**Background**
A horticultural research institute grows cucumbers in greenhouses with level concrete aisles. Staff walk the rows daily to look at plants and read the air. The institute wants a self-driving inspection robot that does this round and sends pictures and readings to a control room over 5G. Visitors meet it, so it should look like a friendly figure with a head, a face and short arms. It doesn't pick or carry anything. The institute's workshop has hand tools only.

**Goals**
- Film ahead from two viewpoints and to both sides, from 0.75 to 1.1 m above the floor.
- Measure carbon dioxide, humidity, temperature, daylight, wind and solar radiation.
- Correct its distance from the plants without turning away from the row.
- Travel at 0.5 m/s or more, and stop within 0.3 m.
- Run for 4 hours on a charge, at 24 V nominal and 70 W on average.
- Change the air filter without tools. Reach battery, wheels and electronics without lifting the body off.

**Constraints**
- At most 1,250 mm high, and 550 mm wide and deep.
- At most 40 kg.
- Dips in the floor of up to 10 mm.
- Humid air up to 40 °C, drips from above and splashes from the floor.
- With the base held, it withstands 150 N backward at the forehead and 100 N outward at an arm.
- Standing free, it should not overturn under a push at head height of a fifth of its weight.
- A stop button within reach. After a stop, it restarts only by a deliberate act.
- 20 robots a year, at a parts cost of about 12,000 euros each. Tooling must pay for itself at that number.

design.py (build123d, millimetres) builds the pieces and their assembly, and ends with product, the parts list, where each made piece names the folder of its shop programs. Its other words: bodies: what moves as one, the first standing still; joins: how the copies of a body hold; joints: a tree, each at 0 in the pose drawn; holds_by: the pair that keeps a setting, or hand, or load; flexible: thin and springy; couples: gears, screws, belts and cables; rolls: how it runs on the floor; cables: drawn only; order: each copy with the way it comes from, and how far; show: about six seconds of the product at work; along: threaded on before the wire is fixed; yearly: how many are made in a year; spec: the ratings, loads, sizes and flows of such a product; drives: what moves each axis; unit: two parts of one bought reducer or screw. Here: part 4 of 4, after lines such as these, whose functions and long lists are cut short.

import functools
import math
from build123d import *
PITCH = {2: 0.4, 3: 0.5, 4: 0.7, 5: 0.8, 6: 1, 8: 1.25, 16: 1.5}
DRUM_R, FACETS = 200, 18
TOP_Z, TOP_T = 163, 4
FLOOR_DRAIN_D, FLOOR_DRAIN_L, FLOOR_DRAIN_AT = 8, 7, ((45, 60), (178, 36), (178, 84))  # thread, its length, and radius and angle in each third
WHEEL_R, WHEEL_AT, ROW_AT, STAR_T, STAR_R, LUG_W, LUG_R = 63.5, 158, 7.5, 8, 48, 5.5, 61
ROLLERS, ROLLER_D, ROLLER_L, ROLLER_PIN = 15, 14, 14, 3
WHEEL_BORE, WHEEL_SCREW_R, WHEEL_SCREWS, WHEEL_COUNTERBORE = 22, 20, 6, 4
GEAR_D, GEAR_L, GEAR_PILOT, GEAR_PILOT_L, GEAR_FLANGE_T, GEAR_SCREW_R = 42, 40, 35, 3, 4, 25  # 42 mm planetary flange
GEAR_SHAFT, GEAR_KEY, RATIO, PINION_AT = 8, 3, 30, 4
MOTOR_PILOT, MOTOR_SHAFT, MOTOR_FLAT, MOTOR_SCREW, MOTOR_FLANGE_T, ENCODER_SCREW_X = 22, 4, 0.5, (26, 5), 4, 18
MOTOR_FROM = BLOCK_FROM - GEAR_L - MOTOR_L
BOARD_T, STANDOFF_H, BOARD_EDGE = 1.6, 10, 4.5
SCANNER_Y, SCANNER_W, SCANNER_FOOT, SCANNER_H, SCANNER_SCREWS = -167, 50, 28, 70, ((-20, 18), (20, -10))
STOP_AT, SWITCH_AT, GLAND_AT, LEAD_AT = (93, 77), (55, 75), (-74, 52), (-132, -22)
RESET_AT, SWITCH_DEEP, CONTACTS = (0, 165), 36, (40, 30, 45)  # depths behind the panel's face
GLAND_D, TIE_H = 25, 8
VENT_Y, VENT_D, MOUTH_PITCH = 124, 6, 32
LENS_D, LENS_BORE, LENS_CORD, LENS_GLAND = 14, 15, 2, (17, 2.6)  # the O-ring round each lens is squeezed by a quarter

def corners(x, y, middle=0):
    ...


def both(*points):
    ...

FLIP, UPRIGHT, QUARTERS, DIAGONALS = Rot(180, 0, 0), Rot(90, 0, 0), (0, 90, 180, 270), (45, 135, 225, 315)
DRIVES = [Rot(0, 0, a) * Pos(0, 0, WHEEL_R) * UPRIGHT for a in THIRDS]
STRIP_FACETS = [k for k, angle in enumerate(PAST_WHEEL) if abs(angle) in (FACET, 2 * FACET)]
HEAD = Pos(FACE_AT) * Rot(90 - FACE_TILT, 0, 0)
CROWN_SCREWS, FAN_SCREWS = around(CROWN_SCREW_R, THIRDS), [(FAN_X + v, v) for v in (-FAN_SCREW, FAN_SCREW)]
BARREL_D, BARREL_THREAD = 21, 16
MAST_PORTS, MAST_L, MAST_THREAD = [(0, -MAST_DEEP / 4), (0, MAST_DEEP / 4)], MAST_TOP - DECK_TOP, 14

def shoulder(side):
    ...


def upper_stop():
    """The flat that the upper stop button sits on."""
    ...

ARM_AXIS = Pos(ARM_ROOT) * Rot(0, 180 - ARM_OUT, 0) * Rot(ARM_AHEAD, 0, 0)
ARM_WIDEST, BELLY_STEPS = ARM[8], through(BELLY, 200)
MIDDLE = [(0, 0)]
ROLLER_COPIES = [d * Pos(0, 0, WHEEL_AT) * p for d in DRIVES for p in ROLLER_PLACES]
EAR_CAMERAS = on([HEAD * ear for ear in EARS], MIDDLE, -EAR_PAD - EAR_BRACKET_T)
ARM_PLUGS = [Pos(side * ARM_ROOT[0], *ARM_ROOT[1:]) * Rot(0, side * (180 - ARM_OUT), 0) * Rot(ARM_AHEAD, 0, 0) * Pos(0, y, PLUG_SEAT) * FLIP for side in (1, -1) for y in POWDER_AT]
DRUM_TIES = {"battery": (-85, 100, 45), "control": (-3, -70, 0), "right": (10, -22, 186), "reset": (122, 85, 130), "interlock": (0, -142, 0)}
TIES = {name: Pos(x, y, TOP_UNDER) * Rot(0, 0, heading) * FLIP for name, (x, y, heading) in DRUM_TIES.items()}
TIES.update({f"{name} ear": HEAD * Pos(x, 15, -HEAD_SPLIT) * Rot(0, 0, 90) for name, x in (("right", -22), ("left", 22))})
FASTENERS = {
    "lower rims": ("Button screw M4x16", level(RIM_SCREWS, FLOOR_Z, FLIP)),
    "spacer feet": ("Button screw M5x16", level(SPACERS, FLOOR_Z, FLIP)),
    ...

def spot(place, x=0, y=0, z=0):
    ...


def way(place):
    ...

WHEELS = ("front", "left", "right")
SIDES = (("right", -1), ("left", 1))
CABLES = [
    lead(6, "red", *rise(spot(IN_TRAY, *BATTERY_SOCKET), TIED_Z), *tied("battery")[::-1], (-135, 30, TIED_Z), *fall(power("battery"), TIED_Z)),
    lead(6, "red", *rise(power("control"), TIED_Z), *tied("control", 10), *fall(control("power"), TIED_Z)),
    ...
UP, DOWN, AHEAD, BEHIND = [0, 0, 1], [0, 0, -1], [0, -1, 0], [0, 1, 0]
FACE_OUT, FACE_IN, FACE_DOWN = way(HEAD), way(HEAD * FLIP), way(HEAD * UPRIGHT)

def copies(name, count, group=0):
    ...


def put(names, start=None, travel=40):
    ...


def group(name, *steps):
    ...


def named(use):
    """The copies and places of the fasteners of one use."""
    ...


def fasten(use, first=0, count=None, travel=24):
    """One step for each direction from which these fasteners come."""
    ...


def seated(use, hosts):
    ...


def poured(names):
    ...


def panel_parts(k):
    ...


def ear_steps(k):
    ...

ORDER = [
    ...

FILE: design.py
    *[group(f"{side} arm", put(f"{side.title()} arm-1"), put(copies("Arm plug", 2, k), way(ARM_PLUGS[2 * k]), 70), *fasten("arm inserts", 2 * k, 2, 15))
      for k, side in enumerate(("left", "right"))],
    group("hatch frame", put("Hatch frame-1"), *fasten("hatch inserts", travel=12)),
    group("torso rear", put("Torso rear-1"), put("@hatch frame", AHEAD, 170), put("Stop seat-1", way(upper_stop() * FLIP), 20),
          put(["Stop button-2", "Stop button cap-2"], way(upper_stop())), *fasten("upper stop nut", travel=40), put("Stop contacts-2", way(upper_stop() * FLIP), 15)),
    group("torso", put("Torso front-1"), put("Shoulder yoke-1", BEHIND, 110), put(["Left lap-1", "Right lap-1", "Neck collar-1"], BEHIND, 110),
          *[put(f"@{name} arm", way(shoulder(side))) for name, side in SIDES], *fasten("arms"), put("@torso rear", BEHIND, 120),
          poured(["Left root filler-1", "Right root filler-1"])),
    put("@torso", UP, MAST_L + 50), *fasten("collar"), put("Hatch seal-1", BEHIND), put("Hatch-1", BEHIND), *fasten("hatch"),
    put("Head frame-1", UP), *fasten("frame foot"), put("Neck grommet-1", UP, 20), put(copies("Cable tie", len(TIES))[len(DRUM_TIES):], FACE_OUT, 10),
    group("camera bar", put("Camera bar-1"), put(copies("Lens ring", 2), FACE_OUT), put(copies("Eye bezel", 2), FACE_OUT), *fasten("bezels"),
          put(copies("Eye camera", 2), FACE_IN), *fasten("eyes"), put(copies("Eye tape", 2), FACE_OUT, 10)),
    group("duct cover", put("Duct cover-1"), put("Cover gasket-1", FACE_OUT, 10)),
    group("duct", put("Air duct-1"), put("Board gasket-1", FACE_IN, 20), put("Air board-1", FACE_IN, 20), *fasten("air board"), put("@duct cover", FACE_IN, 20),
          *fasten("duct cover"), put("Duct gasket-1", FACE_OUT, 10), put("Fan-1", FACE_OUT, 20), *fasten("fan")),
    group("drawer", put("Filter drawer-1"), put("Air filter-1", FACE_IN, 10)),
    *[group(f"ear {k + 1}", put(f"Ear bracket-{k + 1}"), put(f"Lens ring-{k + 3}", way(ear * FLIP), 10), put(f"Ear camera-{k + 1}", way(ear * FLIP), 30),
            *fasten("ears", 4 * k, 4), put(f"Ear tape-{k + 1}", way(ear), 25)) for k, ear in enumerate(EAR_CAMERAS)],
    group("face", put("Face panel-1"), put(copies("Eye window", 2), FACE_IN)),
    group("head", put("Head front-1"), *fasten("head inserts", travel=12), put("Face gasket-1", FACE_OUT), put("@face", FACE_OUT), put("Light sensor-1", FACE_IN, 20),
          *ear_steps(0), *ear_steps(1), *fasten("ear brackets"), put("Crown gasket-1", UP, 20), put(["Crown sensor-1", "Radiation sensor-1"], UP, 20), *fasten("crown"),
          put("@camera bar", FACE_IN, 90), *fasten("camera bar"),
          {"put": ["@duct"], "path": [[mm * v for v in move] for mm, move in ((24, FACE_IN), (-15, FACE_DOWN), (90, FACE_IN))]}, *fasten("duct"), put("Head seal-1", FACE_IN, 20)),
    put("@head", AHEAD, 200), *fasten("head front"), put("Head rear-1", BEHIND, 160), *fasten("head rear", travel=70), put("@drawer", FACE_DOWN, 52),
]


# ================================================================ product
def made(name, material, finish):
    return name, {"folder": name.lower().replace(" ", "_"), "material": material, "finish": finish}


def thread(male, d, pitch, start, end):
    return {"male": male, "d": d, "pitch": pitch, "from": list(start), "to": list(end)}


def tapped_in(points, d, z0, z1):
    return [thread(False, d, PITCH[d], (x, y, z0), (x, y, z1)) for x, y in points]


def unit(name, sold_as, material, finish, grams, threads=()):
    return name, {"bought": sold_as, "material": material, "finish": finish, "grams": grams, **({"threads": threads} if threads else {})}


def standard(name):
    kind, _, size = name.split()
    return name, {"bought": f"{dict(Button='ISO7380', Cap='ISO4762', Sunk='ISO10642', Tapping='TAPPING')[kind]} {size}", "material": "stainless steel 304", "finish": "stainless steel"}


AL, AL_SHEET, STAINLESS = "aluminium 6061-T6", "aluminium 5052-H32", "stainless steel 304"
WHITE, BLUE, BLACK, NYLON, SMOKED = "#f2f3f5 paint", "#0a78c8 paint", "black plastic", "white plastic", "#0c0c10 plastic"
MOTOR, REDUCER = "flat brushless motor 43 mm, 24 V 50 W, 3000 rpm, with Hall sensors", "planetary gearbox 42 mm, two stages, 30:1"
OMNI = "double-row aluminium omni wheel 127 mm with 30 rubber rollers"
SEALANT = "polyurethane adhesive sealant, paintable"
STOP, SWITCH, RESET = "emergency stop button 22 mm, latching", "rotary selector switch 22 mm, one contact 30 V 1 A", "push button 22 mm, spring return, changeover contact 30 V 1 A"
LIDAR, WEATHER = "2D laser scanner 50 x 50 x 70, 12 V 3.6 W, Ethernet", "ultrasonic wind sensor 70 mm with solar radiation sensor, 5 V 0.8 W, RS485"
BUTTON_THREAD = [thread(True, 22, 1.5, (0, 0, 0), (0, 0, -BARREL_THREAD))]
WHEEL_PARTS = ("Axle", "Bearing spacer", "Circlip", "Omni wheel", "Planet carrier")


def patrol(mm, steer, seconds):
    """Along the row the two rear wheels drive, and the front wheel runs on its lowest roller; it turns, by whole rollers, to steer."""
    return {"move": {"roll": mm, "roller 1": round(math.degrees(2 * mm / ROLLER_D)), "front wheel": steer * 360 / ROLLERS}, "seconds": seconds}


product = {
    "name": "Greenhouse inspection robot",
    "yearly": 20,
    "pieces": dict([
        made("Floor plate", STAINLESS, "stainless steel"), made("Top plate", STAINLESS, "stainless steel"), made("Rim segment", AL, "aluminium"),
        made("Drum panel", AL_SHEET, "aluminium"), made("Socket panel", AL_SHEET, "aluminium"), made("Spacer", "stainless steel 303", "stainless steel"),
        made("Bearing block", AL, "aluminium"), made("Axle", "stainless steel 303", "stainless steel"), made("Bearing spacer", "stainless steel 303", "stainless steel"),
        made("Retaining sleeve", AL, "aluminium"), made("Panel gasket", "rubber EPDM", "grey rubber"), made("Socket gasket", "rubber EPDM", "grey rubber"),
        made("Clamp washer", STAINLESS, "stainless steel"), made("Splash guard", "PA12", BLACK), made("Tail skid", "PA12", BLACK),
        made("Driver bracket", "aluminium 6063-T6", "aluminium"),
        made("Battery tray", "PA12", BLACK), made("Battery strap", AL_SHEET, "aluminium"), made("Battery pad", "foam", "black foam"),
        made("Power board", "FR4", "green plastic"), made("Control board", "FR4", "green plastic"), made("Air board", "FR4", "green plastic"),
        made("Support", "stainless steel 303", "stainless steel"), made("Column", "aluminium 6063-T6", WHITE), made("Stay", AL_SHEET, "black paint"), made("Deck", AL, "aluminium"),
        made("Hem", "ABS", BLUE), made("Hem spacer", AL, "aluminium"), made("Sill", "ABS", WHITE), made("Curb", "ABS", "white plastic"),
        made("Mast upright", "aluminium 6063-T6", "aluminium"), made("Mast gusset", AL_SHEET, "aluminium"),
        made("Equipment plate", AL, "aluminium"), made("Antenna bracket", AL_SHEET, "aluminium"), made("Neck plate", AL, "aluminium"),
        made("Neck column", AL, "aluminium"), made("Head frame", AL_SHEET, "aluminium"),
        made("Torso front", "ABS", WHITE), made("Torso rear", "ABS", WHITE),
        *[made(name, "PA12", WHITE) for name in ("Hatch", "Left arm", "Right arm", "Head front", "Head rear")],
        *[made(name, "PA12", NYLON) for name in ("Left lap", "Right lap", "Neck collar", "Hatch frame", "Stop seat", "Shoulder yoke", "Air duct", "Duct cover", "Filter drawer", "Arm plug")],
        *[made(name, "foam", "black foam") for name in ("Eye tape", "Ear tape", "Duct gasket", "Cover gasket", "Board gasket")],
        made("Face gasket", "foam", "grey foam"), made("Face panel", "acrylic", "#bdbcc6 plastic"), made("Eye bezel", "PA12", BLACK), made("Camera bar", AL, "aluminium"),
        made("Ear bracket", "PA12", BLACK), made("Ear cover", "acrylic", "#1c5f94 plastic"), made("Air filter", "felt", "black felt"),
        made("Eye window", "acrylic", SMOKED), made("Ear window", "acrylic", SMOKED), made("Crown gasket", "rubber EPDM", "white rubber"),
        made("Column gasket", "foam", "grey foam"), made("Column grommet", "rubber EPDM", "black rubber"), made("Neck grommet", "rubber EPDM", "black rubber"),
        unit("Omni wheel", OMNI, AL, "aluminium", 330),
        unit("Omni roller", OMNI, "rubber", "#3a3a3c rubber", 4),
        unit("Gearbox", REDUCER, "steel", "steel", 230, tapped_in(corners(*MOTOR_SCREW), 3, -GEAR_L, MOTOR_FLANGE_T + 2 - GEAR_L)),
        unit("Planet carrier", REDUCER, "steel", "steel", 140), unit("Sun pinion", REDUCER, "steel", "steel", 4),
        unit("Motor stator", MOTOR, "steel", "black paint", 130, tapped_in(both((ENCODER_SCREW_X, 0)), 2, 0, 6)), unit("Motor rotor", MOTOR, "steel", "steel", 60),
        unit("Encoder", "incremental encoder 30 mm, 500 lines, 5 V", "PA6", BLACK, 15),
        unit("Motor driver", "brushless servo driver 24 V 5 A, CAN, with separate 12 V logic supply, quick-stop input and short-circuit braking", AL, "#24427a paint", 60),
        unit("Shaft seal", "radial lip seal 20 x 28 x 4 NBR", "rubber NBR", "black rubber", 3),
        ("Circlip", {"bought": "retaining clip DIN 471 15 x 1", "material": "stainless spring steel 301", "finish": "stainless steel", "grams": 1, "flexible": True}),
        unit("Hatch seal", "self-adhesive EPDM sponge strip 6 x 2", "foam", "black foam", 2), unit("Head seal", "self-adhesive EPDM sponge strip 2 x 3", "foam", "white foam", 1),
        unit("Seam strip", "self-adhesive EPDM strip 12 x 1", "rubber EPDM", "grey rubber", 1.3), unit("Guard sealant", SEALANT, "rubber", "white rubber", 2),
        *[unit(f"{side} root filler", SEALANT, "rubber", WHITE, 5) for side in ("Left", "Right")],
        unit("Retaining washer", "push-on retaining washer M4, nylon clip", "PA6", NYLON, 0.1), unit("Cable tie", "cable tie with self-adhesive mount", "PA6", BLACK, 1),
        unit("Battery", "lithium-ion battery 7S4P 25 V 14 Ah with protection board, thermistor and pull loop", "PVC", "#2a56b0 plastic", 1600),
        unit("Stop button", STOP, "PA6", BLACK, 30, BUTTON_THREAD), unit("Stop button cap", STOP, "PA6", "#b0181c plastic", 10),
        unit("Main switch", SWITCH, "PA6", BLACK, 35, BUTTON_THREAD), unit("Main switch knob", SWITCH, "PA6", BLACK, 8),
        unit("Reset button", RESET, "PA6", BLACK, 25, BUTTON_THREAD), unit("Reset button cap", RESET, "PA6", "#2a56b0 plastic", 3),
        unit("Stop contacts", "clip-on contact block for a 22 mm button, two NC contacts 24 V 3 A, positive opening", "PA6", BLACK, 30),
        unit("Panel nut", "panel nut M22 x 1.5", "PA6", BLACK, 2, [thread(False, 22, 1.5, (0, 0, 0), (0, 0, 4))]),
        unit("Split gland", "split cable gland M25 x 1.5 with a slit insert for three leads", "PC", BLACK, 20, [thread(True, GLAND_D, 1.5, (0, 0, 0), (0, 0, -10))]),
        unit("Gland nut", "split lock nut M25 x 1.5", "PC", BLACK, 3, [thread(False, GLAND_D, 1.5, (0, 0, 0), (0, 0, 5))]),
        unit("Laser scanner", LIDAR, AL, "#c4c4c0 paint", 95, tapped_in(SCANNER_SCREWS, 3, 0, 8)), unit("Laser scanner hood", LIDAR, "PC", "#15131a plastic", 40),
        unit("Dust cap", "dust cap for a 5.5 mm socket", "rubber", "black rubber", 1),
        unit("Drain plug", "labyrinth breather drain M8", "PA6", BLACK, 1, [thread(True, FLOOR_DRAIN_D, PITCH[FLOOR_DRAIN_D], (0, 0, 0), (0, 0, -FLOOR_DRAIN_L))]),
        unit("Standoff", "hexagon standoff M3 x 10, male and female", STAINLESS, "stainless steel", 2,
             [thread(True, 3, PITCH[3], (0, 0, -STANDOFF_H), (0, 0, -STANDOFF_H - 5)), *tapped_in(MIDDLE, 3, 0, -7)]),
        unit("T-nut", "T-slot nut M5 with spring ball, slot 6", STAINLESS, "stainless steel", 2, tapped_in(MIDDLE, 5, -0.5, -5)),
        unit("Computer", "fanless vision computer 12 V 30 W", AL, "dark grey paint", 950), unit("Router", "5G router 12 V 8 W", AL, "grey paint", 260),
        unit("Antenna", "5G stub antenna with M6 stud", "ABS", BLACK, 18, [thread(True, 6, PITCH[6], (0, 0, 0), (0, 0, -10))]),
        unit("Eye camera", "USB board camera 5 MP, varnished, with sealed M12 lens, 5 V 1.5 W", "FR4", BLACK, 22),
        unit("Ear camera", "USB board camera 7 MP, varnished, with sealed M12 lens, 5 V 1.5 W", "FR4", BLACK, 16),
        unit("Charge socket", "DC panel socket 5.5 x 2.1 with break contact, M8 x 1, 30 V 5 A", "brass", "nickel", 4, [thread(True, 8, 1, (0, 0, 0), (0, 0, -8))]),
        unit("Fan", "fan 25 x 10, 5 V 0.4 W", "PBT-GF30", BLACK, 7), unit("Light sensor", "daylight sensor for a 6 mm hole, 3.3 V", "PC", BLACK, 2),
        unit("Cooling fan", "fan 60 x 25 with 4.5 holes, 12 V 2.4 W, 40 m3/h, IP55", "PBT-GF30", BLACK, 60), unit("Fan filter", "fan guard 60 mm with filter mat", "PP", BLACK, 8),
        unit("Crown sensor", WEATHER, "ASA", "#f2f3f5 plastic", 160, tapped_in(CROWN_SCREWS, 4, 0, 9)), unit("Radiation sensor", WEATHER, "ASA", "#f2f3f5 plastic", 45),
        ("Bearing inner ring", {"bought": "BEARING 6002"}), ("Bearing outer ring", {"bought": "BEARING 6002"}), ("Dowel", {"bought": "ISO2338 4x16", "material": STAINLESS}),
        ("Lock nut", {"bought": "ISO10511 M4", "material": STAINLESS}), ("Socket nut", {"bought": "ISO4035 M8x1"}), ("Antenna nut", {"bought": "ISO4035 M6"}),
        ("Cable gland", {"bought": "GLAND M16", "finish": BLACK}), ("Clinch nut", {"bought": "CLINCH M4"}), ("Lens ring", {"bought": f"ORING {LENS_D}x{LENS_CORD}"}),
        ("Insert M3", {"bought": "INSERT M3x6"}), ("Insert M4", {"bought": "INSERT M4x8"}), ("Insert M5", {"bought": "INSERT M5x10"}),
        *[standard(part) for part, _ in FASTENERS.values() if "screw" in part],
    ]),
    "bodies": {
        "frame": ["Floor plate-1"],
        **{f"{name} wheel": [*[f"{part}-{i + 1}" for part in WHEEL_PARTS], *copies("Bearing inner ring", 2, i),
                             *[screw for screw, _ in named("wheels")[WHEEL_SCREWS * i:WHEEL_SCREWS * (i + 1)]]] for i, name in enumerate(WHEELS)},
        **{f"{name} rotor": [f"Motor rotor-{i + 1}", f"Sun pinion-{i + 1}"] for i, name in enumerate(WHEELS)},
        **{f"roller {k + 1}": [f"Omni roller-{k + 1}"] for k in range(len(ROLLER_COPIES))},
        "stop button": ["Stop button cap-1"], "upper stop button": ["Stop button cap-2"], "main switch": ["Main switch knob-1"], "reset button": ["Reset button cap-1"],
    },

    "joins": [
        *[[dowel, "Floor plate-1", "press"] for dowel in copies("Dowel", 6)],
        *[[inner, f"Axle-{i + 1}", "press"] for i in range(3) for inner in copies("Bearing inner ring", 2, i)],
        *[[f"{a}-{n}", f"{b}-{n}", join] for a, b, join in (("Shaft seal", "Bearing block", "press"), ("Sun pinion", "Motor rotor", "glue"), ("Circlip", "Axle", "snap")) for n in (1, 2, 3)],
        ["Dust cap-1", "Charge socket-1", "press"], ["Stop contacts-1", "Stop button-1", "clamp"], ["Stop contacts-2", "Stop button-2", "clamp"], ["Stop seat-1", "Torso rear-1", "glue"],
        *[[washer, screw, "clamp"] for (washer, _), (screw, _) in zip(named("retainers"), named("strap"))],
        *seated("stay nuts", ["Stay-1"] * 2 + ["Stay-2"] * 2), *seated("tray inserts", ["Battery tray-1"] * 2), *seated("hatch inserts", ["Hatch frame-1"] * 4),
        *seated("arm inserts", ["Left arm-1"] * 2 + ["Right arm-1"] * 2), *seated("head inserts", ["Head front-1"] * 12),
        *[[f"{part}-1", f"Torso {half}-1", "glue"] for part in ("Left lap", "Right lap", "Shoulder yoke", "Neck collar") for half in ("front", "rear")],
        ["Torso front-1", "Torso rear-1", "glue"], ["Hatch frame-1", "Torso rear-1", "glue"], ["Hatch seal-1", "Hatch frame-1", "glue"],
        *[[f"{side} arm-1", part, "glue"] for k, side in enumerate(("Left", "Right")) for part in ("Torso front-1", f"{side} root filler-1", *copies("Arm plug", 2, k))],
        *[[f"{side} root filler-1", f"Torso {half}-1", "glue"] for side in ("Left", "Right") for half in ("front", "rear")],
        *[[*panel_parts(k), "glue"] for k in range(FACETS)], *[[f"Seam strip-{n}", panel_parts(k)[1], "glue"] for n, k in enumerate(STRIP_FACETS, 1)],
        *[[f"Guard sealant-{n}", part, "glue"] for n in (1, 2, 3) for part in (f"Splash guard-{n}", f"Bearing block-{n}", "Floor plate-1", f"Rim segment-{n}", f"Rim segment-{n - 1 or 3}")],
        *[[tie, "Top plate-1" if name in DRUM_TIES else "Head frame-1", "glue"] for tie, name in zip(copies("Cable tie", len(TIES)), TIES)],
        *[[part, "Head front-1", "glue"] for part in ("Face gasket-1", "Head seal-1", "Light sensor-1", *copies("Ear cover", 2), *copies("Ear window", 2))],
        *[[part, "Face panel-1", "glue"] for part in ("Face gasket-1", *copies("Eye window", 2))],
        *[[f"{tape} tape-{n}", f"{tape} {part}-{n}", "glue"] for tape, holder in (("Eye", "bezel"), ("Ear", "bracket")) for part in ("window", holder) for n in (1, 2)],
        ["Duct gasket-1", "Air duct-1", "glue"], ["Board gasket-1", "Air duct-1", "glue"], ["Cover gasket-1", "Duct cover-1", "glue"], ["Filter drawer-1", "Head front-1", "snap"],
        ["Battery pad-1", "Battery tray-1", "glue"], ["Battery pad-2", "Battery strap-1", "glue"], ["Column gasket-1", "Column-1", "glue"],
        ["Column grommet-1", "Top plate-1", "glue"], ["Column grommet-2", "Deck-1", "glue"], ["Neck grommet-1", "Head frame-1", "glue"],
    ],
    "joints": [
        *[{"name": f"{name} {part}", "type": "hinge", "on": "frame", "moves": f"{name} {part}", "at": list(spot(drive, 0, 0, s)), "axis": way(drive)}
          for part, s in (("wheel", WHEEL_AT), ("rotor", MOTOR_FROM)) for name, drive in zip(WHEELS, DRIVES)],
        *[{"name": f"roller {k + 1}", "type": "hinge", "on": f"{WHEELS[k // (2 * ROLLERS)]} wheel", "moves": f"roller {k + 1}", "at": list(place.position), "axis": way(place)}
          for k, place in enumerate(ROLLER_COPIES)],
        {"name": "stop button", "type": "slide", "on": "frame", "moves": "stop button", "at": [*STOP_AT, TOP_Z], "axis": DOWN, "range": [0, 4], "holds_by": ["Stop button cap-1", "Stop button-1"]},
        {"name": "upper stop button", "type": "slide", "on": "frame", "moves": "upper stop button", "at": list(upper_stop().position), "axis": way(upper_stop() * FLIP), "range": [0, 4],
         "holds_by": ["Stop button cap-2", "Stop button-2"]},
        {"name": "main switch", "type": "hinge", "on": "frame", "moves": "main switch", "at": [*SWITCH_AT, TOP_Z], "axis": UP, "range": [0, 90], "holds_by": ["Main switch knob-1", "Main switch-1"]},
        {"name": "reset button", "type": "slide", "on": "frame", "moves": "reset button", "at": [*RESET_AT, TOP_Z], "axis": DOWN, "range": [0, 3], "holds_by": ["Reset button cap-1", "Reset button-1"]},
    ],
    "couples": [{"follows": f"{name} rotor", "drive": f"{name} wheel", "ratio": RATIO, "between": [f"Sun pinion-{i + 1}", f"Planet carrier-{i + 1}"], "unit": True} for i, name in enumerate(WHEELS)],
    # The drivers are set to 1.25 A, driving and braking: 0.075 N m at the motor, 30:1, 80 % efficient, 0.66 m/s at each wheel's rim.
    # That is 49 N along the row, where an obstacle at the belly would lift the front wheel at 55 N, and it brakes at 2.4 m/s2, where a wheel would lift at 3.
    # The motor's own 2.65 A is allowed for the first 20 mm of a start, and lifts the front wheel by less than the tail skid allows.
    # The controller ramps up at 1 m/s2 and down at 2, and stops when the wheels lag at this limit or the gyro finds the robot pitching.
    "drives": [{"joint": f"{name} wheel", "by": [f"Motor stator-{i + 1}", f"Motor rotor-{i + 1}"], "rated": 1.8, "peak": 3.8, "speed": 600, "brake": False} for i, name in enumerate(WHEELS)],
    "rolls": {"along": AHEAD, "wheels": [[f"{name} wheel", f"Omni wheel-{i + 1}", *copies("Omni roller", 2 * ROLLERS, i)] for i, name in enumerate(WHEELS) if i]},
    "cables": CABLES,
    "order": ORDER,
    "show": [patrol(250, 2, 1.2), patrol(500, -2, 1.2), patrol(700, 0, 1.2), patrol(0, 0, 2.4)],
    "spec": {"size": [475, 410, 1110], "grams": 35000, "volts": 24, "watts": 70, "run_hours": 4,
             # a hand pushes at the forehead, or pulls at an arm, while the drum is held: standing free on its three wheels, the robot gives way long before
             "loads": [{"on": "Head front-1", "newtons": 150, "way": BEHIND, "at": list(spot(HEAD, 0, VENT_Y + 10))},
                       {"on": "Left arm-1", "newtons": 100, "way": [1, 0, 0], "at": list(spot(ARM_AXIS, ARM_WIDEST[1], 0, ARM_WIDEST[0]))}]},
}
